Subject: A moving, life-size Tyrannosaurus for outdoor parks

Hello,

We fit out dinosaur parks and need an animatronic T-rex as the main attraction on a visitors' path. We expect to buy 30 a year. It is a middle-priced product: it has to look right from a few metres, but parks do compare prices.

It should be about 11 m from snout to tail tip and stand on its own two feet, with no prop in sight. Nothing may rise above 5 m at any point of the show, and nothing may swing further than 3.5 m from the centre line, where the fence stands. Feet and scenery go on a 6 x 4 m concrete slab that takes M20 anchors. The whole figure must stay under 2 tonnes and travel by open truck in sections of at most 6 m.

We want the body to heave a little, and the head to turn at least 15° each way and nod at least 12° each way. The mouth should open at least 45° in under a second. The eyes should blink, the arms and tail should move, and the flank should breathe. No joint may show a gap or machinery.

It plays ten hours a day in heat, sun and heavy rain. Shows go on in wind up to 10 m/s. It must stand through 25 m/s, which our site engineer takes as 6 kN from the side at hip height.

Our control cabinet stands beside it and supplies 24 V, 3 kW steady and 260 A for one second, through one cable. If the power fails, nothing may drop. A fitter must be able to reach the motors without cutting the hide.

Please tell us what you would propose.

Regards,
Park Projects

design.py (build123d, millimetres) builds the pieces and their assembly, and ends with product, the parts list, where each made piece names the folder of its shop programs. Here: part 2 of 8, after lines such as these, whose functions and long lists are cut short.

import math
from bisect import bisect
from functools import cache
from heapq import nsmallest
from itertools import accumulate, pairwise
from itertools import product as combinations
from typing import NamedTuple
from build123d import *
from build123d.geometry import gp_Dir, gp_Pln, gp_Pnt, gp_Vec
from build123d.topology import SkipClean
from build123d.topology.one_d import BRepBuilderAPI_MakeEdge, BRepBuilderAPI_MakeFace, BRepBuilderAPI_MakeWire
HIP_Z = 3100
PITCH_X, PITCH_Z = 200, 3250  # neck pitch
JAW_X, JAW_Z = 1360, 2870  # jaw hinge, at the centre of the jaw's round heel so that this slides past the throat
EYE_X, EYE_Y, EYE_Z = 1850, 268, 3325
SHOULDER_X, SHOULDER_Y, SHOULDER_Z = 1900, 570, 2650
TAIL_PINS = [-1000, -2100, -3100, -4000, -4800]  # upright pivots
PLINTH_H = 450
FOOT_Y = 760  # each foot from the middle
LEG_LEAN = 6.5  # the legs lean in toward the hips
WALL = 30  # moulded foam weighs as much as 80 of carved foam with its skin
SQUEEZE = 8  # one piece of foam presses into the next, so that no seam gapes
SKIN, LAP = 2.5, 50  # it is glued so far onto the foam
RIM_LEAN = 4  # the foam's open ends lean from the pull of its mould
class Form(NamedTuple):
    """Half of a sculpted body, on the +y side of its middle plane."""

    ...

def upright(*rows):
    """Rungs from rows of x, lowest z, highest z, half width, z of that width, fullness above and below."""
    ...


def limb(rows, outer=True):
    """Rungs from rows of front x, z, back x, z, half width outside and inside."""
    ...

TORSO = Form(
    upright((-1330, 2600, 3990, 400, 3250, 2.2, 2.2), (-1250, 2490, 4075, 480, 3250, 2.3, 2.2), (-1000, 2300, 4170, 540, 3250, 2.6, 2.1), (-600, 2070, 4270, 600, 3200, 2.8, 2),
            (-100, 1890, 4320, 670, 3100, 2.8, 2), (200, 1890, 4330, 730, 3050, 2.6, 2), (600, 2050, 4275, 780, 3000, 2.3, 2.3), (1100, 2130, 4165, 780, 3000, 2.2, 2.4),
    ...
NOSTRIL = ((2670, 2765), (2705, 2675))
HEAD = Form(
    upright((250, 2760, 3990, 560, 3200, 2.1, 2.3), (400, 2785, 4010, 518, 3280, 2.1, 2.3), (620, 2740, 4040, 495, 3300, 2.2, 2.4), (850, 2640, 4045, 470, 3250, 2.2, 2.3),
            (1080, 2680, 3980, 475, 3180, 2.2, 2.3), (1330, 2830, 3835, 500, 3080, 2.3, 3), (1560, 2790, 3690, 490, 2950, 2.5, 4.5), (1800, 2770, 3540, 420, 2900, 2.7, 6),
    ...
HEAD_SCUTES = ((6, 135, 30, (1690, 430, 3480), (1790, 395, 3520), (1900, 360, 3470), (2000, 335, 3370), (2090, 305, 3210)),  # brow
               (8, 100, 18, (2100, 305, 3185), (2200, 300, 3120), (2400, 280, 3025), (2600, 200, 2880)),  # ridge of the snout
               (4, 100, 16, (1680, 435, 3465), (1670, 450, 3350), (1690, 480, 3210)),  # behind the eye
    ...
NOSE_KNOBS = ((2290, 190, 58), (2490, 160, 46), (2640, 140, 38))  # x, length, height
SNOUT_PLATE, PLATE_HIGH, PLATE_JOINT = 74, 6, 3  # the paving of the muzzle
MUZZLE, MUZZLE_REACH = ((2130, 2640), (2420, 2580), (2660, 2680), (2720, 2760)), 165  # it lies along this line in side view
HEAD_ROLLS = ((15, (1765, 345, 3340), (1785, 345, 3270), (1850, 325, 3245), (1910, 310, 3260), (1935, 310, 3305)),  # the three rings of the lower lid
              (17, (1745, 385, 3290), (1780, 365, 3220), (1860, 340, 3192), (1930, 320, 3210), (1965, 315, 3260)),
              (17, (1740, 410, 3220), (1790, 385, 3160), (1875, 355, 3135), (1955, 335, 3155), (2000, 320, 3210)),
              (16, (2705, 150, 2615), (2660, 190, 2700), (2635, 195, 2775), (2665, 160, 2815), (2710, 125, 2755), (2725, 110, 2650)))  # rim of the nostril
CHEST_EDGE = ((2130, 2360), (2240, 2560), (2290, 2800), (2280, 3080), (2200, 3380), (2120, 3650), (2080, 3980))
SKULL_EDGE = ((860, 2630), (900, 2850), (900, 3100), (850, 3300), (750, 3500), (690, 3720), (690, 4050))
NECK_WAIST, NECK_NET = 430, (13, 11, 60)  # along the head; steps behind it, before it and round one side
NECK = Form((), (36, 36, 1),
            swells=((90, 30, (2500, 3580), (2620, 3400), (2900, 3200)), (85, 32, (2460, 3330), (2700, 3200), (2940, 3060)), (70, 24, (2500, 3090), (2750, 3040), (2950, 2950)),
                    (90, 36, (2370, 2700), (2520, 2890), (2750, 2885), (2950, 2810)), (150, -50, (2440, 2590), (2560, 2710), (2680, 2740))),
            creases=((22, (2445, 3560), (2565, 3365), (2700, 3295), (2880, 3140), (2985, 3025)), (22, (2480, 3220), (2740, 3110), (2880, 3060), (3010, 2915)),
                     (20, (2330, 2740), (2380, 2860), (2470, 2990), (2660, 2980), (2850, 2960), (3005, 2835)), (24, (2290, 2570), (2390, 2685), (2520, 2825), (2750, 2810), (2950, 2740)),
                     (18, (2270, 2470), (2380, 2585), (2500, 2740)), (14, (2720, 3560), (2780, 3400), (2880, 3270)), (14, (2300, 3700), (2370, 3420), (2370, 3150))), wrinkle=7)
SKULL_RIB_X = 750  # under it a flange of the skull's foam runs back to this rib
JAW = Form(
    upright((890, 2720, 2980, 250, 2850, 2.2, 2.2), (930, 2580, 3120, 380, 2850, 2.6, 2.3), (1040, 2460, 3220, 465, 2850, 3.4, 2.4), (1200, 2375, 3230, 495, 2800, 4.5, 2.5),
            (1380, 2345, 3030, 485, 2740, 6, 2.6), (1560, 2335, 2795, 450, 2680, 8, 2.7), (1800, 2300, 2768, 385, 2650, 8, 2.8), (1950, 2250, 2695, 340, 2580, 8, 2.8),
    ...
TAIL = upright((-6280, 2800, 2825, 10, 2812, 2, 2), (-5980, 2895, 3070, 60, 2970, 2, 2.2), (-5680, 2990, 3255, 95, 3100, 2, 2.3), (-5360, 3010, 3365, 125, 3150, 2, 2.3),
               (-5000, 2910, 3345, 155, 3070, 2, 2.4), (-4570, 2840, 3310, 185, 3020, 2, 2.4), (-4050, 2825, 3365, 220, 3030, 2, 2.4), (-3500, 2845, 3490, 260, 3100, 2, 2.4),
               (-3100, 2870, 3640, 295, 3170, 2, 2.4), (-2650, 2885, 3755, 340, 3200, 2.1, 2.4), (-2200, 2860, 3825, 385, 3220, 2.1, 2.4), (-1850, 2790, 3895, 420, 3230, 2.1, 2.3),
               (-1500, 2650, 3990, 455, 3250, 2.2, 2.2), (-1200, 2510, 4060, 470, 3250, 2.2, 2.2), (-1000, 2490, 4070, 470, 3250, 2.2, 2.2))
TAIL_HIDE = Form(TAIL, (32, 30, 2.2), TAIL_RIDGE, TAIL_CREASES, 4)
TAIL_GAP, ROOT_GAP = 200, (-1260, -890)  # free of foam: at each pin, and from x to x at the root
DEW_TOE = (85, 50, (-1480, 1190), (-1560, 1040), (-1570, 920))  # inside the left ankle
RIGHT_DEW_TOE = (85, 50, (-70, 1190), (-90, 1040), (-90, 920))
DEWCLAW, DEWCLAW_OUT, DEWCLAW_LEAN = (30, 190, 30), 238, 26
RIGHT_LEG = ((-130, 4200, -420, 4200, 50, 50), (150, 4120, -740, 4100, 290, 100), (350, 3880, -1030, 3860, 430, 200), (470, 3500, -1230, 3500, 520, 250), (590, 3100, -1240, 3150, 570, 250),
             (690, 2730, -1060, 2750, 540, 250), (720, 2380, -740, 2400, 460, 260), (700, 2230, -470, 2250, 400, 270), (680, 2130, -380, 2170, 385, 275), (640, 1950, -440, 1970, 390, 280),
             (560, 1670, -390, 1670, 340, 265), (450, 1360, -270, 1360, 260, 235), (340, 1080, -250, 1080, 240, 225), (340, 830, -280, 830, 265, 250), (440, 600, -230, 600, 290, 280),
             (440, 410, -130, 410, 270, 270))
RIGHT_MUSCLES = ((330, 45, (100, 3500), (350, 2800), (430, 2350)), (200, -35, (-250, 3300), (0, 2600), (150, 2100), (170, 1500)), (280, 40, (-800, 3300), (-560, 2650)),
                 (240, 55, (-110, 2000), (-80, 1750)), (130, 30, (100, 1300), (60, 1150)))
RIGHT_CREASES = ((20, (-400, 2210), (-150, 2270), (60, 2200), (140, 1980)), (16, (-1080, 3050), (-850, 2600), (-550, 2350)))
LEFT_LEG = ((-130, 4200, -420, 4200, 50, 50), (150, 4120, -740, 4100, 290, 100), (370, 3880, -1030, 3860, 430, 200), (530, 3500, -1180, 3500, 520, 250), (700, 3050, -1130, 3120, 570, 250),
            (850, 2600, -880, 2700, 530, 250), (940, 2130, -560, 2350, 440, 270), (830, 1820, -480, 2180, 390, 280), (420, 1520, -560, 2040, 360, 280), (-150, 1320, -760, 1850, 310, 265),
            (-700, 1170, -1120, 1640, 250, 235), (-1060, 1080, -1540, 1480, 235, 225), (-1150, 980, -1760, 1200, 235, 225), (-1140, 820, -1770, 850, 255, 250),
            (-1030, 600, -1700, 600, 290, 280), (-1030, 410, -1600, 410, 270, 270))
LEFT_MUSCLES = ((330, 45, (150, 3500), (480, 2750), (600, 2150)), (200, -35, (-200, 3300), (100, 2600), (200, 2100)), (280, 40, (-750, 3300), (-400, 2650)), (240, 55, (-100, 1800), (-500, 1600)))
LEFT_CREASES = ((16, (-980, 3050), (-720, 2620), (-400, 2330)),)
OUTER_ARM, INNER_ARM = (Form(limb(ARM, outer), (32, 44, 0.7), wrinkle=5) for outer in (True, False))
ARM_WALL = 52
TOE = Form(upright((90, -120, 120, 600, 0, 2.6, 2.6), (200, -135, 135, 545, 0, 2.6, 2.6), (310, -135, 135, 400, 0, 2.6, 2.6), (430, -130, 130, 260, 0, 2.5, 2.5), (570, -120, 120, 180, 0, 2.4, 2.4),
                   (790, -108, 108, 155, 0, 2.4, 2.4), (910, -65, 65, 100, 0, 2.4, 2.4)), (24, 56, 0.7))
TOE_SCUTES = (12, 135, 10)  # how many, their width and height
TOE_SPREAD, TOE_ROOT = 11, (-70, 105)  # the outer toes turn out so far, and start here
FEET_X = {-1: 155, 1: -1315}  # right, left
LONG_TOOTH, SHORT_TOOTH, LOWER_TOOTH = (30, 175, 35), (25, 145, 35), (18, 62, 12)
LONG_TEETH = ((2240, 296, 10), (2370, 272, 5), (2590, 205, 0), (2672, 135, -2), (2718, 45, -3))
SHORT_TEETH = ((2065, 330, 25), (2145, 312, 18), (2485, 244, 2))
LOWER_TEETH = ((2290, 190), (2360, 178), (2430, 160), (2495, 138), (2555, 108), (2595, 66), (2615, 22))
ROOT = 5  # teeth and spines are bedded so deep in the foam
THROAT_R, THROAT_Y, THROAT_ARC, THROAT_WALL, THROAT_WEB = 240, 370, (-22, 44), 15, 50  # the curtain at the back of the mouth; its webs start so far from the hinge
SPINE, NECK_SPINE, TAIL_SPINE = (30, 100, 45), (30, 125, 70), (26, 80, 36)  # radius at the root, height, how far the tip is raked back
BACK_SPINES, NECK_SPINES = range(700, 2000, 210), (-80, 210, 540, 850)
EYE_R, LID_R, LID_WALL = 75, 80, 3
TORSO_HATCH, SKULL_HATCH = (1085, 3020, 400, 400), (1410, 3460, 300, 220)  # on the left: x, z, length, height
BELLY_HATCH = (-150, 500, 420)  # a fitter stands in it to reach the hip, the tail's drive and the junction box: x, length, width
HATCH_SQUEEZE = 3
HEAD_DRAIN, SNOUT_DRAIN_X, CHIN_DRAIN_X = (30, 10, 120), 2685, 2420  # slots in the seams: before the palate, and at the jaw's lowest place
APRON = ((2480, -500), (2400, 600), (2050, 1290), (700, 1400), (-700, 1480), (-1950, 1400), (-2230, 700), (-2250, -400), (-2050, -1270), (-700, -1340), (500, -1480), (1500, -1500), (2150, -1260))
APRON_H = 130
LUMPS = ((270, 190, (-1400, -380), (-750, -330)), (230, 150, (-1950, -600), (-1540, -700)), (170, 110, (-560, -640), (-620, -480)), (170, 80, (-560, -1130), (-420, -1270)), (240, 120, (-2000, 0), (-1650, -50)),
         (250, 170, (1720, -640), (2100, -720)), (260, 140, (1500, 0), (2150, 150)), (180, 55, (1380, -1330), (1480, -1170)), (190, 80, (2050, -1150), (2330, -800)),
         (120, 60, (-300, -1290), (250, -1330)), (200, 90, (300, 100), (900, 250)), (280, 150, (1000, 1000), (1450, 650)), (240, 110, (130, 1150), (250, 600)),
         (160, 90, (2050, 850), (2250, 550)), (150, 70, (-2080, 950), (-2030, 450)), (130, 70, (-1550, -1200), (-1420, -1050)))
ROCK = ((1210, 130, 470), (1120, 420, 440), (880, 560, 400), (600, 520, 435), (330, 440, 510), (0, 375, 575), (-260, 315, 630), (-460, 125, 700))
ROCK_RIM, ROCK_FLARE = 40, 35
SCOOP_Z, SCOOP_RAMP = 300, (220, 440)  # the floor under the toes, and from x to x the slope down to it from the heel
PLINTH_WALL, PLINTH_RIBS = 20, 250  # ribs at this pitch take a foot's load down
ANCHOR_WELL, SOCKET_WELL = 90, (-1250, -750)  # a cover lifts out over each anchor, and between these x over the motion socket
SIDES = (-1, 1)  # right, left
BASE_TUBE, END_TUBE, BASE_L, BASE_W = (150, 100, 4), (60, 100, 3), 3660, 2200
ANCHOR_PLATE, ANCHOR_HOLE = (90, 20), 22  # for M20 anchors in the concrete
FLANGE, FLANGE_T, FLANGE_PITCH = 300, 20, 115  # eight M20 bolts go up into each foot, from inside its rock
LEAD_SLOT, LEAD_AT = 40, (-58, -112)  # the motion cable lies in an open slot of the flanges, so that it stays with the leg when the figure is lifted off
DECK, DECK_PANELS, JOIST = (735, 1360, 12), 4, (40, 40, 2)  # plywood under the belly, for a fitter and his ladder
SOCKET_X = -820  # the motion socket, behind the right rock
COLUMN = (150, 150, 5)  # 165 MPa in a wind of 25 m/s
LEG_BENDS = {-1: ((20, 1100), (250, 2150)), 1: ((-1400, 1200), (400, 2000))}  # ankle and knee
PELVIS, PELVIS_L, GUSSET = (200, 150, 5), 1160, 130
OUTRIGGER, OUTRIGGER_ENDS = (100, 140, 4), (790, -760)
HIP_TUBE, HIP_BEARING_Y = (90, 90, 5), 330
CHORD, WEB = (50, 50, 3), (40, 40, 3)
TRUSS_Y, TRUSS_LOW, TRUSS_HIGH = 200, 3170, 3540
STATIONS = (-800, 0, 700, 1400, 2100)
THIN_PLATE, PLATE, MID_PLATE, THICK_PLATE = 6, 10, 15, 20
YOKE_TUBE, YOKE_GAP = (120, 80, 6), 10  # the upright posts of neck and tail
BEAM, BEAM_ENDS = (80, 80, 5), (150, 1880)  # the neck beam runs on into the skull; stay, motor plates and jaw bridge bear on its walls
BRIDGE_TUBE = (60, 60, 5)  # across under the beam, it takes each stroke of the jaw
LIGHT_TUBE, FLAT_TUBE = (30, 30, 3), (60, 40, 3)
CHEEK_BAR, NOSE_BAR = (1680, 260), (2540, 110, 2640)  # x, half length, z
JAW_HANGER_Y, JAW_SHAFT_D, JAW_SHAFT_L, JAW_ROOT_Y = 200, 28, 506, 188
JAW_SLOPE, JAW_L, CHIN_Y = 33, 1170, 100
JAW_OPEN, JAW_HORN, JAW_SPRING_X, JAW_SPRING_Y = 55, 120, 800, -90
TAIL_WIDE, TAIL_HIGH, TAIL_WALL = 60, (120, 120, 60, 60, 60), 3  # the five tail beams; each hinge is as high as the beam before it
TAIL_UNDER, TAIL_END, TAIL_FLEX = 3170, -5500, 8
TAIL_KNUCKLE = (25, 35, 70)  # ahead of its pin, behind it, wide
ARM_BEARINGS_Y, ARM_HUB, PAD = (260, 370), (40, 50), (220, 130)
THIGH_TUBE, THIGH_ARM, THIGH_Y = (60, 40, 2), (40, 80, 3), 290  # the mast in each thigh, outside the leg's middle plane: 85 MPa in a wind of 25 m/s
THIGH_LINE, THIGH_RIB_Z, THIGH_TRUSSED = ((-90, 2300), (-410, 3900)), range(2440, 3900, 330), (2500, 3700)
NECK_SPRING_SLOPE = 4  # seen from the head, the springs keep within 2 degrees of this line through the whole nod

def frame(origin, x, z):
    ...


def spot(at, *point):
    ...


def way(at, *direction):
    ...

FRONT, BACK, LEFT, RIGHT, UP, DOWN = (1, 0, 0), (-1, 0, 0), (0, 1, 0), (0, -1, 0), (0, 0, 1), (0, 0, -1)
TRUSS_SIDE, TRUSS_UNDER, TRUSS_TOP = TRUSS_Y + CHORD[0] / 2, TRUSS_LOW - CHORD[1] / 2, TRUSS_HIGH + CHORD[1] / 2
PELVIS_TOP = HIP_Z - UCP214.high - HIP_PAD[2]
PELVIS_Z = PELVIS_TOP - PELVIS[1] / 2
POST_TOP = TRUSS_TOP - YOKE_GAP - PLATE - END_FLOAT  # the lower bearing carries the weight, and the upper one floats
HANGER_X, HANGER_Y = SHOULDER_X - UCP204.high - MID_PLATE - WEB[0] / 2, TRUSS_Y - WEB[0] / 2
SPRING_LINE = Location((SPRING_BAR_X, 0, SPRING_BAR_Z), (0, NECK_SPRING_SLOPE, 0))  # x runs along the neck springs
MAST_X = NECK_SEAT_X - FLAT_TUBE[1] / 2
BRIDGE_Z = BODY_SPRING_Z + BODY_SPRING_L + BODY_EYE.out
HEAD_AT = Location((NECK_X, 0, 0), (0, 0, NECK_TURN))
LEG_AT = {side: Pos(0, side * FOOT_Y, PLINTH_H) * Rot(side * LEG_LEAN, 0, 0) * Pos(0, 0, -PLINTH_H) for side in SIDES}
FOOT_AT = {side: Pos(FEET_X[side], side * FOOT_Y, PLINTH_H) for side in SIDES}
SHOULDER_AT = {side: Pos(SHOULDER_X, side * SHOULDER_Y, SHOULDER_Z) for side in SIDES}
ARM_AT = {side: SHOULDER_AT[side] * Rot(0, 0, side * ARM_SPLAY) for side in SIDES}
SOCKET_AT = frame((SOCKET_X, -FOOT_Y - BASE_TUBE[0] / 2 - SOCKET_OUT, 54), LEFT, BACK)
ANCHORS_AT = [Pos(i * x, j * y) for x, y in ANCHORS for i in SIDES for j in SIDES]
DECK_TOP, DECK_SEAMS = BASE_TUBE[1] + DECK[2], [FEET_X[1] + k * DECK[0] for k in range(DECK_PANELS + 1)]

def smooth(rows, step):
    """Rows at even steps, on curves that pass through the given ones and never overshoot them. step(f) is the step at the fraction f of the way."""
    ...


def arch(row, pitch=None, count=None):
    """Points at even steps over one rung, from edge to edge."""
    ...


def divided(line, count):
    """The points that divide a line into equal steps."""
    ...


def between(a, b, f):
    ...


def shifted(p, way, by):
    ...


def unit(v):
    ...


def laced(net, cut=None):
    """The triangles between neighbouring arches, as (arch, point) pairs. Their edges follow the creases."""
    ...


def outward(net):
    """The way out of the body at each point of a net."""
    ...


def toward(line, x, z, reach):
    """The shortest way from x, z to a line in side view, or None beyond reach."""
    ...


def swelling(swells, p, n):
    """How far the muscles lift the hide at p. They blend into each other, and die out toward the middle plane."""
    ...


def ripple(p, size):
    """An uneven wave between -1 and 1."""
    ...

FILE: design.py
def crack(p, n, size):
    """The way along the hide, and how far, from p to the edge of its horny plate."""
    cells = combinations(*((math.floor(v / size), math.floor(v / size) + 1) for v in p))
    seeds = [tuple(size * (c + 0.3 * math.sin(12 * i + 78 * j + 37 * k + 5 * m * (i + j - k))) for m, c in enumerate((i, j, k))) for i, j, k in cells]
    a, b = sorted(seeds, key=lambda s: math.dist(s, p))[:2]
    across = unit(shifted(b, a, -1))
    along = shifted(across, n, -math.sumprod(across, n))
    return unit(along), math.sumprod(shifted(between(a, b, 0.5), p, -1), across) / max(math.hypot(*along), 0.05)


def worked(base, sizes, form):
    """A plain net with all the muscles, creases, wrinkles and plates of a form, and the depth that is cut at each point."""
    along, across, _ = form.pitch
    net, cuts, normals = [list(row) for row in base], [[0] * len(row) for row in base], outward(base)
    for k in range(1, len(base) - 1):
        snap, count = 0.52 * sizes[k], len(base[k]) - 1
        for i, (p, n, before, after) in enumerate(zip(base[k], normals[k], divided(base[k - 1], count), divided(base[k + 1], count))):
            ring = unit(shifted(base[k][min(i + 1, count)], base[k][max(i - 1, 0)], -1))
            step = shifted(after, before, -1)
            step = shifted(step, ring, -math.sumprod(step, ring))
            grooves = [((way[0], -(n[0] * way[0] + n[2] * way[1]) / n[1], way[1]), depth) for depth, *line in form.creases if n[1] > 0.2 and (way := toward(tuple(line), p[0], p[2], snap))]
            plated = form.plates and p[0] > form.plates[0]
            if plated and n[1] > 0.02:
                way, far = crack(p, n, form.plates[1])
                grooves.append((shifted((0, 0, 0), way, far), form.plates[2]))
            side = min(1, 1.5 * max(n[1], 0))
            cut = 0 if plated else form.wrinkle * min(1, math.hypot(*step) / 2 / along) * max(0, min(1, 0.3 + (-1) ** k * (0.3 * (1 - side) + 1.8 * side * ripple(p, 2 * across))))
            for way, depth in grooves:
                if math.hypot(*way) < snap and abs(math.sumprod(way, step)) < 0.27 * math.sumprod(step, step):
                    p, cut = shifted(p, way, 0.72), depth * side
                    break
            net[k][i], cuts[k][i] = shifted(p, n, swelling(form.swells, p, n) - cut), cut
    return net, cuts


@cache
def carved(form):
    along, across, last = form.pitch
    rows = smooth(form.rows, lambda f: along * (1 + (last - 1) * f))
    rows, sizes = zip(*((row, across * last ** (k / len(rows))) for k, row in enumerate(rows) if form.span[0] < row[0] < form.span[1]))
    return worked([arch(row, size) for row, size in zip(rows, sizes)], sizes, form)


@cache
def hide_spots(form):
    """The points of a form's hide, without its wrinkles, each with the way out."""
    net, _ = carved(form._replace(creases=(), wrinkle=0))
    return [pair for row, ways in zip(net, outward(net)) for pair in zip(row, ways)]


def mean(points, weights=None):
    weights = weights or [1] * len(points)
    return tuple(math.sumprod(values, weights) / sum(weights) for values in zip(*points))


def landed(spots, p):
    """The place on the hide nearest to p, and the way out there."""
    points, ways = zip(*nsmallest(4, spots, key=lambda pair: math.dist(pair[0], p)))
    weights = [1 / (math.dist(q, p) ** 2 + 25) for q in points]
    n = unit(mean(ways, weights))
    return shifted(p, n, math.sumprod(shifted(mean(points, weights), p, -1), n)), n


def sunk(form, depth, step):
    """The rows of a form, so far under its hide."""
    rows, out = smooth(form.rows, lambda f: step), []
    for k, (ax, az, bx, bz, w, *rest) in enumerate(rows):
        ux, uz = unit((bx - ax, bz - az))
        dax, daz, dbx, dbz, dw, *_ = shifted(rows[min(k + 1, len(rows) - 1)], rows[max(k - 1, 0)], -1)
        run_a, run_b = abs(dax * uz - daz * ux) + 1, abs(dbx * uz - dbz * ux) + 1
        a, b, c = (depth * min(math.hypot(1, s), 2) for s in ((dax * ux + daz * uz) / run_a, (dbx * ux + dbz * uz) / run_b, 2 * dw / (run_a + run_b)))
        if w - c > 6 and math.dist((ax, az), (bx, bz)) - a - b > 12:
            out.append((ax + ux * a, az + uz * a, bx - ux * b, bz - uz * b, w - c, *rest))
    return out


@cache
def under(form, depth, step=90, count=16, past=(0, 0)):
    """A plain net so far under the hide. It follows the hollows, and runs on past the ends that are open."""
    net = [arch(row, count=count) for row in sunk(form, depth, step)]
    broad = tuple(s for s in form.swells if s[1] < 0 or s[0] > 2 * step)
    net[1:-1] = [[shifted(p, (0, 1, 0), n[1] * swelling(broad, p, n)) for p, n in zip(row, ways)] for row, ways in zip(net, outward(net))][1:-1]
    for end, inner, by in ((0, 1, past[0]), (-1, -2, past[1])):
        way = unit(shifted(between(net[end][0], net[end][-1], 0.5), between(net[inner][0], net[inner][-1], 0.5), -1))
        net[end] = [shifted(p, way, by) for p in net[end]]
    return net


def facet(points):
    return Face(Wire.make_polygon(points))


def triangles(net, lacing):
    """Flat faces between the points of a net, which share their corners and edges."""
    corner = cache(lambda p: Vertex(*p).wrapped)
    edge = cache(lambda a, b: BRepBuilderAPI_MakeEdge(corner(a), corner(b)).Edge() if a < b else Edge(edge(b, a).Reversed()).wrapped)
    flat = lambda a, b, c: gp_Pln(gp_Pnt(*a), gp_Dir(gp_Vec(*shifted(b, a, -1)).Crossed(gp_Vec(*shifted(c, a, -1)))))
    outlines = ([tuple(net[k][i]) for k, i in corners] for corners in lacing)
    return [Face(BRepBuilderAPI_MakeFace(flat(a, b, c), BRepBuilderAPI_MakeWire(edge(a, b), edge(b, c), edge(c, a)).Wire(), False).Face()) for a, b, c in outlines]


def scales(net, cut=None):
    return triangles(net, laced(net, cut))


def flipped(net):
    return [[(x, -y, z) for x, y, z in row] for row in net]


def half(net, cut=None):
    """The solid between a net and its middle plane."""
    return Solid(Shell([*scales(net, cut), facet(net[0]), facet(net[-1]), facet([row[0] for row in net] + [row[-1] for row in net[::-1]])]))


def whole(net, other=None):
    """The solid between a net and its mirror image, or another net with the same edges."""
    other = other or flipped(net)
    return Solid(Shell([*scales(net), *scales(other), *(facet(net[k] + other[k][-2:0:-1]) for k in (0, -1))]))


def ringed(rings):
    """The solid through closed rings. An end is a flat ring, or a single point."""
    net = [ring + ring[:1] if len(ring) > 1 else ring for ring in rings]
    return Solid(Shell([*scales(net), *(facet(ring) for ring in (rings[0], rings[-1]) if len(ring) > 1)]))


def border(net):
    return [*net[0][:-1], *(row[-1] for row in net[:-1]), *net[-1][:0:-1], *(row[0] for row in net[:0:-1])]


def sheet(outer, inner, cut):
    """The skin between two like nets."""
    return Solid(Shell([*scales(outer, cut), *triangles(inner, laced(outer, cut)), *scales([edge + edge[:1] for edge in map(border, (outer, inner))])]))


def scute(spots, outline, high, levels=((0.88, 0.55), (0.7, 0.9), (0.38, 1))):
    """A horny plate that is rooted in the hide and follows it, and leans toward the mould's pull. Each level is a share of its outline and of its height."""
    middle = mean(outline)
    spots = nsmallest(150, spots, key=lambda pair: math.dist(pair[0], middle))
    top, out = landed(spots, middle)
    lean = shifted(unit(shifted(out, LEFT, 1.5 * out[1])), out, -1)
    rings = [[shifted(shifted(*landed(spots, between(middle, p, size)), lift * high), lean, max(lift, 0) * high) for p in outline] for size, lift in ((1.03, -ROOT / high), *levels)]
    return ringed([[shifted(mean(rings[0]), out, -2 * ROOT)], *rings, [shifted(top, shifted(out, lean, 1), high + 1)]])


def oval(middle, along, across, full):
    turns = [(math.cos(a), math.sin(a)) for a in (math.radians(15 + 30 * k) for k in range(12))]
    return [shifted(shifted(middle, along, c * r), across, s * r) for c, s in turns for r in [(abs(c) ** full + abs(s) ** full) ** (-1 / full)]]


def scute_row(spots, count, wide, high, *line):
    row = []
    for a, b in pairwise(divided([landed(spots, p)[0] for p in smooth(line, lambda f: 30)], count)):
        middle, n = landed(spots, between(a, b, 0.5))
        across = Vector(n).cross(Vector(b) - Vector(a)).normalized()
        row.append(scute(spots, oval(middle, across.cross(Vector(n)) * (0.48 * math.dist(a, b)), across * (wide / 2), 6), high))
    return row


def roll(spots, radius, *line):
    """A roll of hide, which sinks in at both ends."""
    path, rings = [landed(spots, p) for p in divided(smooth(line, lambda f: 10), 14)], []
    for k, ((a, _), (p, n), (b, _)) in enumerate(zip(path, path[1:], path[2:]), 1):
        across, r = Vector(n).cross(Vector(b) - Vector(a)).normalized(), radius * math.sin(math.pi * k / 14) ** 0.5
        rings.append([shifted(shifted(p, n, r * math.cos(j * math.pi / 4)), across, r * math.sin(j * math.pi / 4)) for j in range(8)])
    return ringed([[shifted(*path[0], -ROOT)], *rings, [shifted(*path[-1], -ROOT)]])


def paving(spots, seeds, others):
    """A plate round each seed, which reaches half way to its neighbours."""
    plates = []
    for p, n in seeds:
        flat = Plane(p, z_dir=n)
        outline = [tuple(flat.from_local_coords(Vector(0.85 * SNOUT_PLATE, 0).rotate(Axis.Z, 60 * k))) for k in range(6)]
        for q in nsmallest(14, [*(q for q, _ in seeds), *others, (p[0], -p[1], p[2])], key=lambda q: math.dist(p, q))[1:]:
            over = [math.sumprod(shifted(corner, between(p, q, 0.5), -1), unit(shifted(q, p, -1))) + PLATE_JOINT for corner in outline]
            sides = pairwise(zip(outline + outline[:1], over + over[:1]))
            outline = [corner for (a, u), (b, v) in sides for corner in [a] * (u < 0) + ([between(a, b, u / (u - v))] if u * v < 0 else [])]
        plates.append(scute(spots, [a for a, b in pairwise(outline + outline[:1]) if math.dist(a, b) > 3 * PLATE_JOINT], PLATE_HIGH, ((0.8, 1),)))
    return plates


@cache
def hide(form, side):
    """The carved half of a form: 1 on +y, -1 on -y."""
    return half(*carved(form)) if side > 0 else hide(form, 1).mirror(Plane.XZ)


@cache
def room(form, past=(0, 0), wall=WALL, step=90):
    return whole(under(form, wall, step, 16, past))


@cache
def bed(form, step=80):
    """What a form takes out of the foam of its neighbour."""
    return whole(under(form, SQUEEZE, step, 20))


def less(solid, *cutters):
    """What is left of a solid, without the offcuts."""
    with SkipClean():
        parts = solid.cut(*cutters).solids()
    return max(parts, key=lambda s: s.volume) if len(parts) > 1 else parts[0]


class Foam(NamedTuple):
    """A moulding of foam: what its cavity leaves."""

    outside: Solid
    hollows: tuple


def moulded(foam):
    return less(foam.outside, *foam.hollows)


# ---- The foam mouldings
LEG_PITCH = (44, 84, 0.75)
LEG_ROWS, DEW_TOES = {-1: RIGHT_LEG, 1: LEFT_LEG}, {-1: RIGHT_DEW_TOE, 1: DEW_TOE}


def leg_form(side, outer, swells, creases=()):
    return Form(limb(LEG_ROWS[side], outer), LEG_PITCH, tuple(swells), creases, 10)


OUTER_LEG = {-1: leg_form(-1, True, RIGHT_MUSCLES, RIGHT_CREASES), 1: leg_form(1, True, LEFT_MUSCLES, LEFT_CREASES)}
INNER_LEG = {side: leg_form(side, False, [DEW_TOES[side]]) for side in SIDES}
DEWCLAW_AT = {side: Pos(x, -side * DEWCLAW_OUT, z - 15) * Rot(-side * DEWCLAW_LEAN, 0, 0) * frame((0, 0, 0), (0, side, 0), DOWN) for side, (*_, (x, z)) in DEW_TOES.items()}


def row_at(rows, x):
    """The upright rung at x."""
    fine = smooth(rows, lambda f: 20)
    k = min(max(bisect([r[0] for r in fine], x), 1), len(fine) - 1)
    return between(fine[k - 1], fine[k], (x - fine[k - 1][0]) / (fine[k][0] - fine[k - 1][0]))


def height_at(rows, x, y=0, top=True):
    """The z of the hide over or under x, y."""
    _, high, _, low, w, mid, above, below = row_at(rows, x)
    middle, (edge, n) = high + (low - high) * mid, (high, above) if top else (low, below)
    return middle + (edge - middle) * (1 - (y / w) ** n) ** (1 / n)


def tail_span(k):
    """From x to x of one length of the tail's foam."""
    return TAIL_PINS[k + 1] + TAIL_GAP / 2 if k + 1 < len(TAIL_PINS) else TAIL[0][0] - 1, TAIL_PINS[k] - TAIL_GAP / 2 if k else ROOT_GAP[0]


def slab(back, front):
    return Pos((back + front) / 2, 0, HIP_Z) * Box(front - back, 4000, 4000)


def stretch(net, cut, back, front):
    """The rings of a net that reach from x to x, with flat ends."""
    first, last = max(bisect([row[0][0] for row in net], back) - 2, 0), bisect([row[0][0] for row in net], front) + 2
    net = net[first:last]
    return [row if 0 < k < len(net) - 1 else [(row[0][0], y, z) for _, y, z in row] for k, row in enumerate(net)], cut[first:last]


@cache
def tail_core(k, side):
    if side < 0:
        return tail_core(k, 1).mirror(Plane.XZ)
    with SkipClean():
        return (half(*stretch(*carved(TAIL_HIDE), *tail_span(k))) & slab(*tail_span(k))).solid()


@cache
def hip_bed(side):
    """What the flank takes out of a thigh, with room for the body to bow and for the tail to swing. The thigh stays clear of the sleeve at the tail's root."""
    if side < 0:
        return hip_bed(1).mirror(Plane.XZ)
    hip, root = Axis((0, 0, HIP_Z), LEFT), Axis((TAIL_PINS[0], 0, 0), UP)
    flank = half([clear if tight[0][0] < ROOT_SPAN[1] + 3 * LAP else tight for clear, tight in zip(*(under(TORSO, j * SQUEEZE, 55, 40) for j in SIDES)) if tight[0][0] < 1150])
    tail = whole([row for row in under(TAIL_HIDE, -SQUEEZE, 50, 28) if TAIL_PINS[0] - 450 < row[0][0] < ROOT_GAP[0] + 3 * LAP])
    with SkipClean():
        bowed, reared = flank.rotate(hip, 4.5).translate((0, 0.1, 0)), (flank & slab(TAIL_PINS[0] - 450, ROOT_SPAN[1] + LAP)).rotate(hip, -4.5).translate((0, 0.2, 0))
        return flank.fuse(bowed, reared, tail.rotate(root, -15)).solid()


@cache
def leg_nets(side, depth):
    outer = under(OUTER_LEG[side], depth, 110, 14, (0, 5))
    return outer, [arch((*row[0][::2], *row[-1][::2], max(r[8] - depth, 8), *r[5:8]), count=14) for row, r in zip(outer, sunk(OUTER_LEG[side], depth, 110))]


@cache
def leg_under(side, depth):
    """The whole leg, so far under its hide."""
    outer, inner = leg_nets(side, depth)
    return whole(outer, flipped(inner)) if side > 0 else whole(inner, flipped(outer))


def upper_teeth(places, sides=SIDES):
    return [Pos(x, side * y, height_at(HEAD.rows, x, y, False) + ROOT) * Rot(side * 5, lean, 0) * Rot(0, 180, 0) for side in sides for x, y, lean in places]


def lower_teeth(sides=SIDES):
    return [Location((x, side * y, height_at(JAW.rows, x, y) - ROOT), (0, 0, 180)) for side in sides for x, y in LOWER_TEETH]


def along_back(rows, stations, bedded=2 * ROOT):
    slope = lambda x: math.degrees(math.atan2(height_at(rows, x + 25) - height_at(rows, x - 25), 50))
    return [Location((x, 0, height_at(rows, x) - bedded), (0, -slope(x), 0)) for x in stations]


def edge_x(edge, z):
    k = min(max(bisect([p[1] for p in edge], z), 1), len(edge) - 1)
    return between(edge[k - 1], edge[k], (z - edge[k - 1][1]) / (edge[k][1] - edge[k - 1][1]))[0]


def past_edge(edge, ahead, side):
    """What lies beyond the lap under an edge of the skin: toward +x if ahead is 1."""
    line = [(edge[0][0], 1500), *edge, (edge[-1][0], 4500)]
    outline = [(x + ahead * by, -side * 10, z) for points, by in ((line, LAP + 40), ((line[-1], line[0]), 1000)) for x, z in points]
    return Solid.extrude(facet(outline), Vector(-ahead * math.tan(math.radians(RIM_LEAN)), side, 0) * 1000)


@cache
def neck_rings():
    """Half of each ring that the neck's hide runs through: two on the chest, its waist, and two on the skull."""

    def ring(form, edge, on):
        rows, points = smooth(form.rows, lambda f: 20), []
        arches = {row[0]: arch(row, count=NECK_NET[2]) for row in rows if min(edge)[0] - 2 * LAP < row[0] < max(edge)[0] + 2 * LAP}
        for line in zip(*arches.values()):
            off = [p[0] - edge_x(edge, p[2]) - on for p in line]
            k = next(k for k, v in enumerate(off) if v > 0)
            points.append(landed(hide_spots(form), between(line[k - 1], line[k], off[k - 1] / (off[k - 1] - off[k])))[0])
        return [(x, y * (0 < j < NECK_NET[2]), z) for j, (x, y, z) in enumerate(points)]

    return ring(TORSO, CHEST_EDGE, 0), ring(TORSO, CHEST_EDGE, LAP), arch(row_at(HEAD.rows, NECK_WAIST), count=NECK_NET[2]), ring(HEAD, SKULL_EDGE, -LAP), ring(HEAD, SKULL_EDGE, 0)


@cache
def neck_nets(side):
    """Outside and inside of half the neck's hide, and the depth of its creases. It is bunched on the right, where the head is turned."""

    def bow(a, u, b, v, count):
        reach = (b - a).length
        return [a + (b - a) * (t * t * (3 - 2 * t)) + (u.normalized() * (1 - t) - v.normalized() * t) * (t * (1 - t) * reach) for t in (k / count for k in range(count))]

    lines = []
    for points in zip(*neck_rings()):
        a, b, c, d, e = (spot(HEAD_AT if k > 1 else Location(), x, side * y, z) for k, (x, y, z) in enumerate(points))
        waist = (d - c).normalized() * 3 + (c - b).normalized()
        lines.append([(p.X, side * p.Y, p.Z) for p in (a, *bow(b, b - a, c, waist, NECK_NET[0]), *bow(c, waist, d, e - d, NECK_NET[1]), d, e)])
    base = [list(ring) for ring in zip(*lines)]
    net, cut = worked(base, [NECK.pitch[1]] * len(base), NECK)
    free = [min(max(min(k, len(net) - 1 - k) - 1.5, 0) / 2, 1) for k in range(len(net))]  # the folds die out toward the laps
    inner = [[between(p, q, f * (0 < i < len(ring) - 1)) for i, (p, q) in enumerate(zip(plain, ring))] for plain, ring, f in zip(base, net, free)]
    outer = [[shifted(p, n if 0 < i < len(ring) - 1 else (DOWN if i else UP), SKIN) for i, (p, n) in enumerate(zip(ring, ways))] for ring, ways in zip(inner, outward(inner))]
    return *((outer, inner) if side > 0 else (flipped(outer), flipped(inner))), cut


def along_neck():
    """The spines on the neck's hide; the last one stands on the skull's foam."""
    ridge, places = [Vector(row[0]) for row in neck_nets(1)[0]], []
    for x in NECK_SPINES[:-1]:
        a, b = min(pairwise(ridge), key=lambda ends: abs((ends[0].X + ends[1].X) / 2 - spot(HEAD_AT, x, 0, 0).X))
        places.append(frame((a + b) / 2 - (0, 0, SKIN / 2), b - a, (b - a).cross(Vector(UP)).cross(b - a)))
    return places + [HEAD_AT * at for at in along_back(HEAD.rows, NECK_SPINES[-1:])]


def head_horn():
    """Scutes, knobs, rolls and plates of half the head."""
    spots = hide_spots(HEAD)
    solids = [*(piece for row in HEAD_SCUTES for piece in scute_row(spots, *row)), *(roll(spots, *line) for line in HEAD_ROLLS)]
    both = spots + [((x, -y, z), (u, -v, w)) for (x, y, z), (u, v, w) in spots if 0 < y < 150]
    for (x, length, high), at in zip(NOSE_KNOBS, along_back(HEAD.rows, [knob[0] for knob in NOSE_KNOBS], 0)):
        knob = scute(both, oval(tuple(at.position), way(at, length / 2, 0, 0), (0, 0.45 * length, 0), 2.4), high, ((0.9, 0.4), (0.68, 0.76), (0.36, 0.95)))
        solids.append(knob.split(Plane.ZX))
    taken, seeds = [tuple(corner) for solid in solids for corner in solid.vertices()], []
    for p, n in spots[::-1]:
        if p[1] > SNOUT_PLATE / 3 and n[2] > -0.3 and toward(MUZZLE, p[0], p[2], MUZZLE_REACH) and not toward(NOSTRIL, p[0], p[2], 26):
            if all(math.dist(p, q) > SNOUT_PLATE for q, _ in seeds) and all(math.dist(p, q) > 0.4 * SNOUT_PLATE for q in taken):
                seeds.append((p, n))
    plates = paving(spots, seeds, [between(p, min(taken, key=lambda q: math.dist(p, q)), 1.9) for p, _ in seeds])
    return solids + [plate for plate in plates if all(corner.Y > 1 for corner in plate.vertices())]


@cache
def head_hide(side):
    if side < 0:
        return head_hide(1).mirror(Plane.XZ)
    with SkipClean():
        flange = less(whole(under(HEAD, WALL / 2)), past_edge([(SKULL_RIB_X + LAP / 2, HIP_Z)], -1, 1))
        return less(hide(HEAD, 1).fuse(*head_horn()), less(past_edge(SKULL_EDGE, -1, 1), flange), *seats(NECK_SPINE[0], along_back(HEAD.rows, NECK_SPINES[-1:])))


def seats(radius, places, wide=1.2):
    """The flat seats that teeth and spines are glued on."""
    return [at * Pos(0, 0, 20) * Box(wide * radius, wide * radius, 40) for at in places]


def hatch_way(hatch, tight=0):
    """A hatch's outline, drawn out through the left side."""
    x, z, length, high = hatch
    return Pos(x, 600, z) * Box(length - 2 * tight, 1000, high - 2 * tight)


def belly_way(tight=0):
    x, length, wide = BELLY_HATCH
    return Pos(x, 0, 2000) * Box(length - 2 * tight, wide - 2 * tight, 500)


def head_drain(form, x):
    return Pos(x, 0, height_at(form.rows, x, top=False)) * Box(*HEAD_DRAIN)


@cache
def torso_hide(side):
    if side < 0:
        return torso_hide(1).mirror(Plane.XZ)
    return less(hide(TORSO, side), past_edge(CHEST_EDGE, 1, side), past_edge([(ROOT_GAP[1] + LAP, HIP_Z)], -1, side), *seats(SPINE[0], BACK_SPINES_AT, 1.4))


def torso_foam(side):
    hip_window = LEG_AT[side] * (leg_under(side, WALL) & Pos(40, 0, 2500) * Box(1020, 2000, 1700))
    drain = Pos(160, 0, 1900) * Box(60, 10, 200)
    shaft_way = SHOULDER_AT[side] * Box(120, 400, 120)
    hollows = (room(TORSO, (5, 5)), hip_window, shaft_way, drain, belly_way(HATCH_SQUEEZE))
    return Foam(torso_hide(side), hollows + ((hatch_way(TORSO_HATCH, HATCH_SQUEEZE),) if side > 0 else ()))


def head_foam(side):
    rings = [((LID_R + 3) * math.sin(0.3 * k), (LID_R + 3) * math.cos(0.3 * k)) for k in range(-5, 6)]
    dome = [[(x, y + EYE_Y, z) for x, y, z in arch(row, count=10)] for row in upright(*((x, -r, r, r, 0, 2, 2) for x, r in rings))]
    socket = Pos(EYE_X, 0, EYE_Z) * whole([[(row[0][0], 0, row[0][2]), *row, (row[-1][0], 0, row[-1][2])] for row in dome])
    pocket = Pos(EYE_X - 102, side * 200, EYE_Z + 5) * Box(85, 210, 120)  # for the lid's lever and motor
    gullet = Pos(JAW_X + THROAT_R / 2 - SQUEEZE, 0, JAW_Z - 60) * Box(THROAT_R, 2 * THROAT_Y, 200)  # the throat's curtain slides through the roof of the mouth
    cheek = [bed(JAW).rotate(Axis((JAW_X, 0, JAW_Z), LEFT), JAW_OPEN * f) & Pos(JAW_X + 30, side * 400, JAW_Z + 100) * Box(400, 400, 500) for f in (0.5, 1)]  # room for the open jaw
    hollows = (room(HEAD, (5, 0)), bed(JAW), *cheek, gullet, pocket, socket, head_drain(HEAD, SNOUT_DRAIN_X), *seats(SHORT_TOOTH[0], upper_teeth(LONG_TEETH + SHORT_TEETH, [side])))
    return Foam(head_hide(side), hollows + ((hatch_way(SKULL_HATCH, HATCH_SQUEEZE),) if side > 0 else ()))


def hatch_foam(form, at, past):
    with SkipClean():
        return Foam(((head_hide(1) if form is HEAD else hide(form, 1)) & hatch_way(at)).solid(), (room(form, past),))


def belly_foam():
    with SkipClean():
        left = (hide(TORSO, 1) & belly_way()).solid()
        return Foam(left.mirror(Plane.XZ).fuse(left).solid(), (room(TORSO, (5, 5)),))


def jaw_foam(side):
    gullet = Pos(JAW_X + THROAT_R / 2 - 40, 0, JAW_Z - 60) * Box(THROAT_R, 2 * (THROAT_Y - 2 * THROAT_WALL), 200)  # for the jaw's frame and bearings
    return Foam(hide(JAW, side), (room(JAW, (-12, 0), step=110), room(HEAD, (5, 0)), gullet, head_drain(JAW, CHIN_DRAIN_X), *seats(LOWER_TOOTH[0], lower_teeth([side]))))


def tail_foam(k, side):
    back, front = tail_span(k)
    return Foam(tail_core(k, side), (whole([row for row in under(TAIL_HIDE, WALL) if back - 100 < row[0][0] < front + 100]),))


# The tail's hide is one stocking: it is glued at root and tip, and lies tight on the lengths of foam between. A sleeve of the same skin joins it to the hips.
ROOT_SPAN = (ROOT_GAP[0] - LAP, ROOT_GAP[1] + LAP)
TAIL_SPAN = (TAIL[0][0] + 50, ROOT_SPAN[0])
ROOT_HIDE = Form((*(row_at(TAIL, x) for x in (ROOT_SPAN[0] - 2 * LAP, ROOT_GAP[0])), *(row_at(TORSO.rows, x) for x in (TAIL_PINS[0], ROOT_GAP[1], ROOT_SPAN[1] + 2 * LAP))), (40, 45, 1))


@cache
def stretched_skin(form, span, side):
    if side < 0:
        return stretched_skin(form, span, 1).mirror(Plane.XZ)
    net, cut = stretch(*carved(form), *span)
    with SkipClean():
        return (sheet(net, [[shifted(p, n, SKIN) for p, n in zip(row, ways)] for row, ways in zip(net, outward(net))], cut) & slab(*span)).solid()


def leg_foam(side, outer):
    beds = [LEG_AT[side].inverse() * s for s in (hip_bed(side), Pos(0, 0, PLINTH_H - 100) * Box(6000, 4000, 200))]
    if outer:
        return Foam(hide(OUTER_LEG[side], side), (leg_under(side, WALL), *beds))
    return Foam(less(hide(INNER_LEG[side], -side), *beds), (leg_under(side, WALL), *seats(DEWCLAW[0], [DEWCLAW_AT[side]])))


@cache
def shoulder_bed(side):
    """What the chest takes out of an arm, with room for the arm to swing."""
    if side < 0:
        return shoulder_bed(1).mirror(Plane.XZ)
    chest = half([row for row in under(TORSO, 0, 55, 40) if row[0][0] > SHOULDER_X - 600])
    with SkipClean():
        return chest.rotate(Axis(SHOULDER_AT[1].position, LEFT), 4).fuse(chest.rotate(Axis(SHOULDER_AT[1].position, LEFT), -10).translate((0, 0.1, 0))).solid()


def arm_foam(side, outer):
    chest, hollows = ARM_AT[side].inverse() * shoulder_bed(side), (room(INNER_ARM, (0, -10), ARM_WALL, 45), Box(84, 84, 76))
    return Foam(hide(OUTER_ARM, side), (*hollows, chest)) if outer else Foam(less(hide(INNER_ARM, -side), chest), hollows)


TOES_AT = [Pos(abs(j) * TOE_ROOT[0], j * TOE_ROOT[1], SCOOP_Z - PLINTH_H) * Rot(0, 0, j * TOE_SPREAD) for j in (-1, 0, 1)]


def heel_seat(under=0):
    """The rock under the heel, and its slope down to the toes, from the foot's middle."""
    top, foot = SCOOP_RAMP
    with BuildPart() as part:
        with BuildSketch(Plane.XZ):
            with Locations((-under / 2, -under)):
                Polygon((-1000, 0), (-1000, 2 * (SCOOP_Z - PLINTH_H)), (2 * foot - top, 2 * (SCOOP_Z - PLINTH_H)), (top, 0), align=None)
        extrude(amount=1000, both=True)
    return part.part


@cache
def toe():
    crest = [(row[0], row[4], 0) for row in smooth(TOE.rows, lambda f: 40)[1:-1]]
    with SkipClean():
        return hide(TOE, 1).fuse(*scute_row(hide_spots(TOE), *TOE_SCUTES, *crest)).solid()


@cache
def toes():
    first, *others = (at * Rot(90, 0, 0) * toe() for at in TOES_AT)
    with SkipClean():
        return first.fuse(*others).solid()


def toes_foam(side):
    """Three toes, which fit round the ankle. The middle one reaches furthest forward."""
    rooms = [at * Rot(90, 0, 0) * room(TOE, (5, -40)) for at in TOES_AT]
    return Foam(toes(), (FOOT_AT[side].inverse() * LEG_AT[side] * leg_under(side, 0), heel_seat(), *rooms))


def drape(levels):
    """The apron's top or underside: its wavy edge at each level (z, how far it draws in), then rings in to its middle."""
    edge = [*APRON, APRON[0]]

    def ring(z, draw, size=1):
        points = [shifted((0, 0), shifted(p, unit(p), 45 + 60 * ripple((*p, 0.7 * p[1]), 210) - draw), size) for p in divided(edge, round(168 * size))[:-1]]
        return [(x, y, z + swelling(LUMPS, (x, 0, y), LEFT) * max(z, 0) / levels[-1][0]) for x, y in points]

    return ringed([*(ring(*level) for level in levels), *(ring(*levels[-1], 1 - k / 24) for k in range(1, 23)), [(0, 0, levels[-1][0])]])


def ribbed(hollow, *clear):
    """The pockets that cross ribs leave of a hollow. There are no ribs in what is kept clear."""
    ribs = Part() + [Pos(k * PLINTH_RIBS + PLINTH_RIBS / 2, 0) * Box(PLINTH_WALL, 4000, 1000) for k in range(-10, 10)]
    return tuple((hollow - (ribs - clear)).solids())


@cache
def apron_shell():
    """It lies on the deck, and stands on its ribs round the frame."""
    tubes = [Box(BASE_L + 20, 2 * FOOT_Y + BASE_TUBE[0] + 20, 2000), *(Pos(j * (BASE_L / 2 - 85), 0) * Box(190, BASE_W + 20, 2000) for j in SIDES)]
    plates = [at * Box(ANCHOR_PLATE[0] + 20, ANCHOR_PLATE[0] + 20, 2000) for at in ANCHORS_AT]
    plug = Pos(sum(SOCKET_WELL) / 2, SOCKET_AT.position.Y) * Box(SOCKET_WELL[1] - SOCKET_WELL[0], 300, 2000)
    run = Pos((SOCKET_X + FEET_X[-1]) / 2, SOCKET_AT.position.Y) * Box(FEET_X[-1] - SOCKET_X, 4 * LEAD_SLOT, 2000)  # from the socket to the right foot
    lead_way = Pos(SOCKET_WELL[0] + 65, -1300, 0) * Box(60, 600, 100)  # for the motion cable from the control box
    return Foam(drape(((0, 0), (60, 22), (105, 60), (APRON_H, 125))), (*ribbed(drape(((-1, 32), (50, 50), (90, 78), (DECK_TOP, 125))), *tubes, *plates, plug, run), lead_way))

def socket_way(tight=0):
    """The socket cover lies on the edge of the deck and on the foot of the apron, and roofs the cable's channel."""
    with BuildPart() as part:
        with Locations((sum(SOCKET_WELL) / 2, PLINTH_WALL - DECK[1] / 2 - 500, LEAD_SLOT + 5)):
            Box(SOCKET_WELL[1] - SOCKET_WELL[0] - 2 * tight, 1000 - 2 * tight, APRON_H, align=(Align.CENTER, Align.CENTER, Align.MIN))
    return part.part


def apron_foam():
    outside, hollows = apron_shell()
    wells = [Pos(FEET_X[side], side * FOOT_Y) * Box(FLANGE + 10, FLANGE + 10, 4 * APRON_H) for side in SIDES]
    wells += [at * Pos(0, 0, APRON_H) * Box(ANCHOR_WELL, ANCHOR_WELL, APRON_H) for at in ANCHORS_AT]
    return Foam(outside, (*hollows, *wells, socket_way(HATCH_SQUEEZE)))


def socket_cover_foam():
    outside, hollows = apron_shell()
    return Foam((outside & socket_way()).solid(), hollows)


def rounded(outline):
    return [between(a, b, f) for a, b in pairwise((*outline, outline[0])) for f in (0.25, 0.75)]


def rock_foam(side):
    """Half a rock: high at the heel, and scooped round the toes. It slides out from under the foot, for the flange bolts and the anchors."""
    rim, floor = rounded(rounded([*ROCK, *((x, -y, z) for x, y, z in ROCK[::-1])])), SCOOP_Z - APRON_H
    ways = [unit((a[1] - b[1], b[0] - a[0])) for a, b in zip(rim[-1:] + rim, rim[1:] + rim[:1])]

    def ring(draw, z=None, below=0):
        return [(*shifted(p[:2], inward, draw), p[2] - APRON_H - below if z is None else z) for p, inward in zip(rim, ways)]

    foot = Pos(0, 0, PLINTH_H - APRON_H)
    tub = ringed([ring(-ROCK_FLARE, 0), ring(0, below=14), ring(12), ring(ROCK_RIM - 12), ring(ROCK_RIM, below=14), ring(ROCK_RIM + 12, floor)])
    seat = ringed([ring(ROCK_RIM / 2, floor / 2), ring(ROCK_RIM / 2, PLINTH_H)]) & foot * heel_seat()
    inside = ringed([ring(PLINTH_WALL - ROCK_FLARE, -1), ring(2 * PLINTH_WALL + ROCK_FLARE, PLINTH_H)])
    hollow = inside & (foot * heel_seat(PLINTH_WALL) + Box(4000, 4000, 2 * (floor - PLINTH_WALL)))
    well = Box(FLANGE + 10, FLANGE + 10, 4 * PLINTH_H)
    return Foam(((tub + seat) & Pos(0, side * 500) * Box(4000, 1000, 2000)).solid(), (*ribbed(hollow, well), well))


# ---- Sawn tubes
class Member(NamedTuple):
    """A length of tube along x, the mitre and bevel at each end, and where it lies."""

    section: tuple
    length: float
    start: tuple
    end: tuple
    at: Location


def member(section, a, b, across=LEFT, cut_a=None, cut_b=None):
    """The tube from a to b, with its width across; an end is square, or cut to the plane with the given normal."""
    x = (Vector(b) - Vector(a)).normalized()
    plane = Plane(a, x_dir=x, z_dir=x.cross(Vector(across)))
    ends = [tuple(round(math.degrees(math.atan(-Vector(n).dot(side) / Vector(n).dot(x))), 2) + 0 for side in (plane.y_dir, plane.z_dir)) if n is not None else (0, 0) for n in (cut_a, cut_b)]
    return Member(section, (Vector(b) - Vector(a)).length, *ends, Location(plane))


def crosswise(section, x, half_length, z):
    return member(section, (x, -half_length, z), (x, half_length, z), FRONT)


def sawn(tube):
    wide, high, wall = tube.section
    with BuildPart() as part:
        with BuildSketch(Plane.YZ.offset(-wide - high)):
            RectangleRounded(wide, high, 1.5 * wall)
            RectangleRounded(wide - 2 * wall, high - 2 * wall, 0.5 * wall, mode=Mode.SUBTRACT)
        extrude(amount=tube.length + 2 * (wide + high))
        for x, angles, keep in ((0, tube.start, Keep.TOP), (tube.length, tube.end, Keep.BOTTOM)):
            split(bisect_by=Plane((x, 0, 0), z_dir=(1, *(-math.tan(math.radians(a)) for a in angles))), keep=keep)
    return part.part


def leg_line(side):
    """The column's centre line in the leg's own plane, from the flange to the pelvis."""
    slant = math.cos(math.radians(LEG_LEAN))
    return [(FEET_X[side], PLINTH_H + FLANGE_T / slant), *LEG_BENDS[side], (0, PLINTH_H + (PELVIS_TOP - PELVIS[1] - PLINTH_H) / slant)]


def leg_column(side):
    points = [spot(LEG_AT[side], x, 0, z) for x, z in leg_line(side)]
    runs = [(b - a).normalized() for a, b in pairwise(points)]
    cuts = [UP, *(a + b for a, b in pairwise(runs)), UP]
    return [member(COLUMN, *ends, way(LEG_AT[side], *LEFT), *planes) for ends, planes in zip(pairwise(points), pairwise(cuts))]


def diagonal(bay):
    return member(WEB, (WEB[0] / 2, 0, TRUSS_HIGH - 55), (bay - WEB[0] / 2, 0, TRUSS_LOW + 55), LEFT, FRONT, FRONT)


def thigh_x(z):
    (x0, z0), (x1, z1) = THIGH_LINE
    return x0 + (x1 - x0) * (z - z0) / (z1 - z0)


def thigh_mast(side):
    a, b = (spot(LEG_AT[side], x, side * THIGH_Y, z) for x, z in THIGH_LINE)
    return member(THIGH_TUBE, a, b, (b - a).cross(way(LEG_AT[side], *LEFT)).normalized())


def thigh_arm(side):
    """From the cap of the pelvis out to the mast."""
    start = Vector(-40, side * (PELVIS_L / 2 + PLATE), PELVIS_Z)
    z = spot(LEG_AT[side].inverse(), *start).Z
    end = spot(LEG_AT[side], thigh_x(z), side * (THIGH_Y - THIGH_TUBE[1] / 2), z)
    return member(THIGH_ARM, start, end, (end - start).cross(way(thigh_mast(side).at, *FRONT)).normalized(), LEFT, way(LEG_AT[side], *LEFT))


BASE_END_X, BASE_Z = BASE_L / 2 - END_TUBE[0], BASE_TUBE[1] / 2
BEAM_TOP, BEAM_UNDER = PITCH_Z + BEAM[1] / 2, PITCH_Z - BEAM[1] / 2
# A tail knuckle's face meets the end of the tube before it at full flex.
TAIL_STOP = TAIL_KNUCKLE[0] / math.cos(math.radians(TAIL_FLEX)) + TAIL_WIDE / 2 * math.tan(math.radians(TAIL_FLEX))
BASE_RAIL = member(BASE_TUBE, (-BASE_END_X, 0, BASE_Z), (BASE_END_X, 0, BASE_Z))
BASE_END = crosswise(END_TUBE, 0, BASE_W / 2, BASE_Z)
BASE_TIE = crosswise(BASE_TUBE, 0, FOOT_Y - BASE_TUBE[0] / 2, BASE_Z)
DECK_JOIST = crosswise(JOIST, 0, FOOT_Y - BASE_TUBE[0] / 2, BASE_TUBE[1] - JOIST[1] / 2)
PEDESTAL = member(COLUMN, (0, 0, BASE_TUBE[1] - PLINTH_H), (0, 0, -FLANGE_T))
RIGHT_FOOT_COLUMN, RIGHT_SHIN_COLUMN, RIGHT_THIGH_COLUMN = leg_column(-1)
LEFT_FOOT_COLUMN, LEFT_SHIN_COLUMN, LEFT_THIGH_COLUMN = leg_column(1)
PELVIS_BEAM = crosswise(PELVIS, 0, PELVIS_L / 2, PELVIS_Z)
THIGH_MAST = thigh_mast(1)
RIGHT_THIGH_ARM, LEFT_THIGH_ARM = (thigh_arm(side) for side in SIDES)
FRONT_OUTRIGGER, REAR_OUTRIGGER = (member(OUTRIGGER, (math.copysign(PELVIS[0] / 2, x), 0, PELVIS_Z), (x, 0, PELVIS_Z)) for x in OUTRIGGER_ENDS)
TRUSS_CHORD = member(CHORD, (STATIONS[0] - 30, 0, 0), (STATIONS[-1] + 30, 0, 0))
TRUSS_POST = member(WEB, (0, 0, TRUSS_LOW + CHORD[1] / 2), (0, 0, TRUSS_HIGH - CHORD[1] / 2))
SPRING_POST = member(LIGHT_TUBE, (0, TRUSS_Y, TRUSS_TOP), (0, 60, BRIDGE_Z), FRONT, UP, UP)
TRUSS_TIE = crosswise(CHORD, 0, TRUSS_Y - CHORD[0] / 2, 0)
REAR_DIAGONAL, FRONT_DIAGONAL = diagonal(-STATIONS[0]), diagonal(STATIONS[2])
HIP_BEAM = crosswise(HIP_TUBE, 0, TRUSS_SIDE, HIP_Z)
SHOULDER_HANGER = member(WEB, (HANGER_X, 0, SHOULDER_Z - PAD[1] / 2), (HANGER_X, 0, TRUSS_UNDER))
PIVOT_POST = member(YOKE_TUBE, (0, 0, TRUSS_UNDER + YOKE_GAP + THICK_PLATE), (0, 0, POST_TOP))
NECK_BEAM = member(BEAM, (BEAM_ENDS[0], 0, PITCH_Z), (BEAM_ENDS[1], 0, PITCH_Z))
MAST_HIGH = (spot(SPRING_LINE, MAST_X, 0, 0).Z - BEAM_TOP) / math.cos(math.radians(NECK_SPRING_SLOPE))
NECK_MAST = member(FLAT_TUBE, spot(SPRING_LINE, MAST_X, 0, -MAST_HIGH), spot(SPRING_LINE, MAST_X, 0, 25), LEFT, UP)
NECK_STAY = member(FLAT_TUBE, spot(SPRING_LINE, MAST_X - FLAT_TUBE[1] / 2, 0, -25), NECK_MAST.at.position - (300, 0, 0), LEFT, way(SPRING_LINE, *FRONT), UP)
JAW_BRIDGE = crosswise(BRIDGE_TUBE, JAW_X, JAW_HANGER_Y, BEAM_UNDER - BRIDGE_TUBE[1] / 2)
CHEEK_TIE = crosswise(WEB, *CHEEK_BAR, BEAM_UNDER - WEB[1] / 2)
NOSE_TIE = crosswise((40, 80, 3), *NOSE_BAR)
SNOUT_RIDGE = member(WEB, (BEAM_ENDS[1] + THIN_PLATE, 0, PITCH_Z), (NOSE_BAR[0] - 20, 0, NOSE_BAR[2]), LEFT, FRONT, FRONT)
RIGHT_SNOUT_TUBE, LEFT_SNOUT_TUBE = (member(LIGHT_TUBE, (CHEEK_BAR[0] + 20, side * (CHEEK_BAR[1] - 25), BEAM_UNDER - 20), (NOSE_BAR[0] - 20, side * (NOSE_BAR[1] - 25), NOSE_BAR[2]), LEFT, FRONT, FRONT) for side in SIDES)
JAW_ROOT = crosswise(WEB, 0, JAW_ROOT_Y, 0)
CHIN_TIE = crosswise(WEB, JAW_L, CHIN_Y, 0)
JAW_MIDDLE_TUBE = member(LIGHT_TUBE, (WEB[0] / 2, 0, 0), (JAW_L - WEB[0] / 2, 0, 0))
JAW_SIDE_TUBE = member(LIGHT_TUBE, (WEB[0] / 2, JAW_ROOT_Y - 22, 0), (JAW_L - WEB[0] / 2, CHIN_Y - 22, 0), LEFT, FRONT, FRONT)
TAIL_STAY = member(WEB, (TAIL_PINS[0] - YOKE_TUBE[1] / 2, 0, TRUSS_HIGH - 30), (TAIL_PINS[0] - 400, 0, TAIL_UNDER + TAIL_HIGH[0]), LEFT, FRONT, UP)
TAIL_BEAM_1, TAIL_BEAM_2, TAIL_BEAM_3, TAIL_BEAM_4, TAIL_BEAM_5 = (
    member((TAIL_WIDE, high, TAIL_WALL), (pin - (TAIL_KNUCKLE[1] + PLATE if k else YOKE_TUBE[1] / 2), 0, TAIL_UNDER + high / 2), (end, 0, TAIL_UNDER + high / 2))
    for k, (pin, end, high) in enumerate(zip(TAIL_PINS, [*(x + TAIL_STOP for x in TAIL_PINS[1:]), TAIL_END], TAIL_HIGH)))


def make_base_rail():
    return sawn(BASE_RAIL)


def make_base_end():
    return sawn(BASE_END)


def make_base_tie():
    return sawn(BASE_TIE)


def make_deck_joist():
    return sawn(DECK_JOIST)


def make_pedestal():
    return sawn(PEDESTAL)


def make_right_foot_column():
    return sawn(RIGHT_FOOT_COLUMN)


def make_right_shin_column():
    return sawn(RIGHT_SHIN_COLUMN)


def make_right_thigh_column():
    return sawn(RIGHT_THIGH_COLUMN)


def make_left_foot_column():
    return sawn(LEFT_FOOT_COLUMN)


def make_left_shin_column():
    return sawn(LEFT_SHIN_COLUMN)


def make_left_thigh_column():
    return sawn(LEFT_THIGH_COLUMN)


def make_pelvis_beam():
    return sawn(PELVIS_BEAM)


def make_front_outrigger():
    return sawn(FRONT_OUTRIGGER)


def make_rear_outrigger():
    return sawn(REAR_OUTRIGGER)


def make_thigh_mast():
    return sawn(THIGH_MAST)


def make_left_thigh_arm():
    return sawn(LEFT_THIGH_ARM)


def make_right_thigh_arm():
    return sawn(RIGHT_THIGH_ARM)


def make_truss_chord():
    return sawn(TRUSS_CHORD)


def make_truss_post():
    return sawn(TRUSS_POST)


def make_spring_post():
    return sawn(SPRING_POST)


def make_truss_tie():
    return sawn(TRUSS_TIE)


def make_rear_diagonal():
    return sawn(REAR_DIAGONAL)


def make_front_diagonal():
    return sawn(FRONT_DIAGONAL)


def make_hip_beam():
    return sawn(HIP_BEAM)


def make_shoulder_hanger():
    return sawn(SHOULDER_HANGER)


def make_pivot_post():
    return sawn(PIVOT_POST)


def make_neck_beam():
    return sawn(NECK_BEAM)


def make_neck_mast():
    return sawn(NECK_MAST)


def make_neck_stay():
    return sawn(NECK_STAY)


def make_jaw_bridge():
    return sawn(JAW_BRIDGE)


def make_cheek_tie():
    return sawn(CHEEK_TIE)


def make_snout_ridge():
    return sawn(SNOUT_RIDGE)


def make_right_snout_tube():
    return sawn(RIGHT_SNOUT_TUBE)


def make_left_snout_tube():
    return sawn(LEFT_SNOUT_TUBE)


def make_nose_tie():
    return sawn(NOSE_TIE)


def make_jaw_root():
    return sawn(JAW_ROOT)


def make_jaw_middle_tube():
    return sawn(JAW_MIDDLE_TUBE)


def make_chin_tie():
    return sawn(CHIN_TIE)


def make_jaw_side_tube():
    return sawn(JAW_SIDE_TUBE)


def make_tail_beam_1():
    return sawn(TAIL_BEAM_1)
